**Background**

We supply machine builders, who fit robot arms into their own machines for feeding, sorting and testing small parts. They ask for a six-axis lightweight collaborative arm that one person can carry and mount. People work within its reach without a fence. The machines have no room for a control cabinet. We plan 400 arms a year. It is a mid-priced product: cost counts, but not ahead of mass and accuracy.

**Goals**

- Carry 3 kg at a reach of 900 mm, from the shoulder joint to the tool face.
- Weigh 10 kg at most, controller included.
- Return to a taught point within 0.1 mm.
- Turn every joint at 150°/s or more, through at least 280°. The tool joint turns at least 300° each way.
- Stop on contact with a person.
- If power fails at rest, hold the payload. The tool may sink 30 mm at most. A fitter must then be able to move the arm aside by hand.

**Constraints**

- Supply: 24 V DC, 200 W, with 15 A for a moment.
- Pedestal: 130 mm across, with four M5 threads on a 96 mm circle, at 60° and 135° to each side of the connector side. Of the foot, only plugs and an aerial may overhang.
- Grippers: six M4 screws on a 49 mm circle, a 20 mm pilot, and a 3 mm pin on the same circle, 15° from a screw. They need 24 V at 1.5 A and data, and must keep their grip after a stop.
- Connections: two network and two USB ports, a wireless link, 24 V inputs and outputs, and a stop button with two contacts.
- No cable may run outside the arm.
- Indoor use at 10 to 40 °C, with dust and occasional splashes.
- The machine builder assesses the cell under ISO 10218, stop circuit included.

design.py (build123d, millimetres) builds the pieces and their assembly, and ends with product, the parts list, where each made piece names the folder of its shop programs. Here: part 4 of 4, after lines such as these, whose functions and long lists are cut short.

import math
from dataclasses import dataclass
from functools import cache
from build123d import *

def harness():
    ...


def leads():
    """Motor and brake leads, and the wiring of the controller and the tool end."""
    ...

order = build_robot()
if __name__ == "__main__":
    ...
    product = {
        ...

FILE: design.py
        # Rails   24 V IN     outside supply, 24 V 200 W (8.5 A), 15 A for a moment: power inlet -> 15 A fuse on the power board, with an electrolytic behind it that damps the cable
        #         24 V SAFE   24 V IN through a 3 A fuse and relays K2 and K3 in series: a wire of the harness -> all brake coils and gate supplies. Nothing can feed it back.
        #                     For 0.4 s of each start a transistor lets it charge 24 V DRIVE through a diode, a 0.1 A resetting fuse and 47 ohms; then K1 closes
        #         24 V DRIVE  24 V IN through relay K1: power pair of the harness -> the bridges of all six drive boards; boards 4-6 lie behind a 4 A slow fuse on board 4,
        #                     and the controller keeps their sum under that, and the whole at 200 W, with 15 A for a moment. From 27 V a comparator switches the braking resistor
        #                     on the bottom cover in (2.2 ohms, 330 W), by its lead
        #         24 V AUX    24 V IN through a 2.5 A fuse and a transistor that follows the power switch: a wire of the harness -> processors and sensors of the drive boards
        #                     -> slip ring (4 A a pole) -> tool board (3 A plug). A stop leaves it on: the tool keeps its grip, and the encoders show whether a brake slips
        #         5 V         step-down converter on the power board, 2 A: stack cables -> processor and interface boards, USB sockets; another from 24 V AUX on each drive board
        #         3.3 V       a step-down converter on the tool, processor and interface boards, 2 A each; a 250 mA regulator on each drive board
        #         10 V        a step-down converter from 24 V SAFE on drive boards 1-3, for their gate drivers
        # Motors 1-6          three half bridges on that module's drive board, by the motor lead and its plug. In the windings at rated and peak torque: 15 and 30 A (1, 2)
        #                     and 10 and 20 A (3), from 60 V 35 A switches; 3.6 and 7.2 A (4-6), from an 8 A chip that sleeps without 24 V SAFE
        # Hall sensors 1-6    three in each stator, to inputs of that module's drive board, by the Hall lead and its plug. They give the rotor's sector at rest,
        #                     so the motor can take the load before the brake opens; the motor's encoder takes over at their first edge
        # Brakes 1-6          a 60 V low-side switch with a gate driver on that module's drive board, by the two brake leads and their plug; they close without current,
        #                     and open one after the other. 1-3: 1.5 A for 50 ms while the motor takes the load off the pin, then a chopped 0.19 A; 4-6: 0.42 A for 0.2 s, then 0.14 A
        #                     Release command, with a 24 V battery at the power inlet: K2 and K3 close, K1 and the charging transistor stay off, and one brake of 4-6 opens at a time
        # Encoders 1-6        two sensor chips under that module's drive board, 0.5 over the two pole rings; no cable
        # Bus                 CAN pair of the harness: processor board -> drive boards 1 to 6 -> slip ring -> tool board, ended by 120 ohms at both ends
        # Buttons, tool port  inputs, two 24 V lines, an RS-485 pair and a switched 24 V 1.5 A output of the tool board, by their leads
        # Expansion socket    three 24 V inputs and four low-side outputs of the processor board, by its lead
        # Power switch        behind a 0.5 A fuse, by its lead in the coil circuit of all three relays
        # Stop button         outside, with two contacts on four poles of the expansion socket, one on each side of the coils. Either drops all three relays: the bridges
        #                     lose their supply and their gate supply, and the brakes fall in, even if one relay sticks. The processor reads both contacts and both rails;
        #                     after a reset it tries K2 and K3 each alone, and starts only if neither rail comes up. Without a button, a bridging plug closes the circuit
        # Harness             six PTFE wires, 2 x 0.75, 2 x 0.25 and 2 x 0.14 mm2, drawn as one cable
        #                     Its plugs, 7 x 4.5 and 6 x 4, pass through the bores; the slip ring's own leads, 0.14 mm2, go two to a power pole; phase leads, 1 and 0.25 mm2, run in a glass-fibre sleeve
        "cables": harness() + leads(),
        "order": order,  # screws in metal are set with thread locker, which also seals the through threads of the output flanges
        "show": [{"move": {"base": 35, "shoulder": -35, "elbow": -10, "wrist pitch": 45}, "seconds": 1.4}, {"move": {"tool roll": 200}, "seconds": 1},
                 {"move": {"base": -60, "shoulder": 10, "elbow": 25, "forearm roll": 70, "wrist pitch": 20}, "seconds": 1.5},
                 {"move": {"base": -90, "shoulder": -45, "elbow": 10, "forearm roll": 0, "wrist pitch": 35, "tool roll": -180}, "seconds": 1.7},
                 {"move": {"base": 0, "shoulder": 0, "elbow": 0, "wrist pitch": 0, "tool roll": 0}, "seconds": 1.4}],
        "stands": False,
        "mounted": ["Base-1"],
        "spec": {"grams": 10000, "volts": 24, "watts": 200, "mates": [["Tool end-1", "PCD 49"], ["Base-1", "PCD 96"]]},
    }
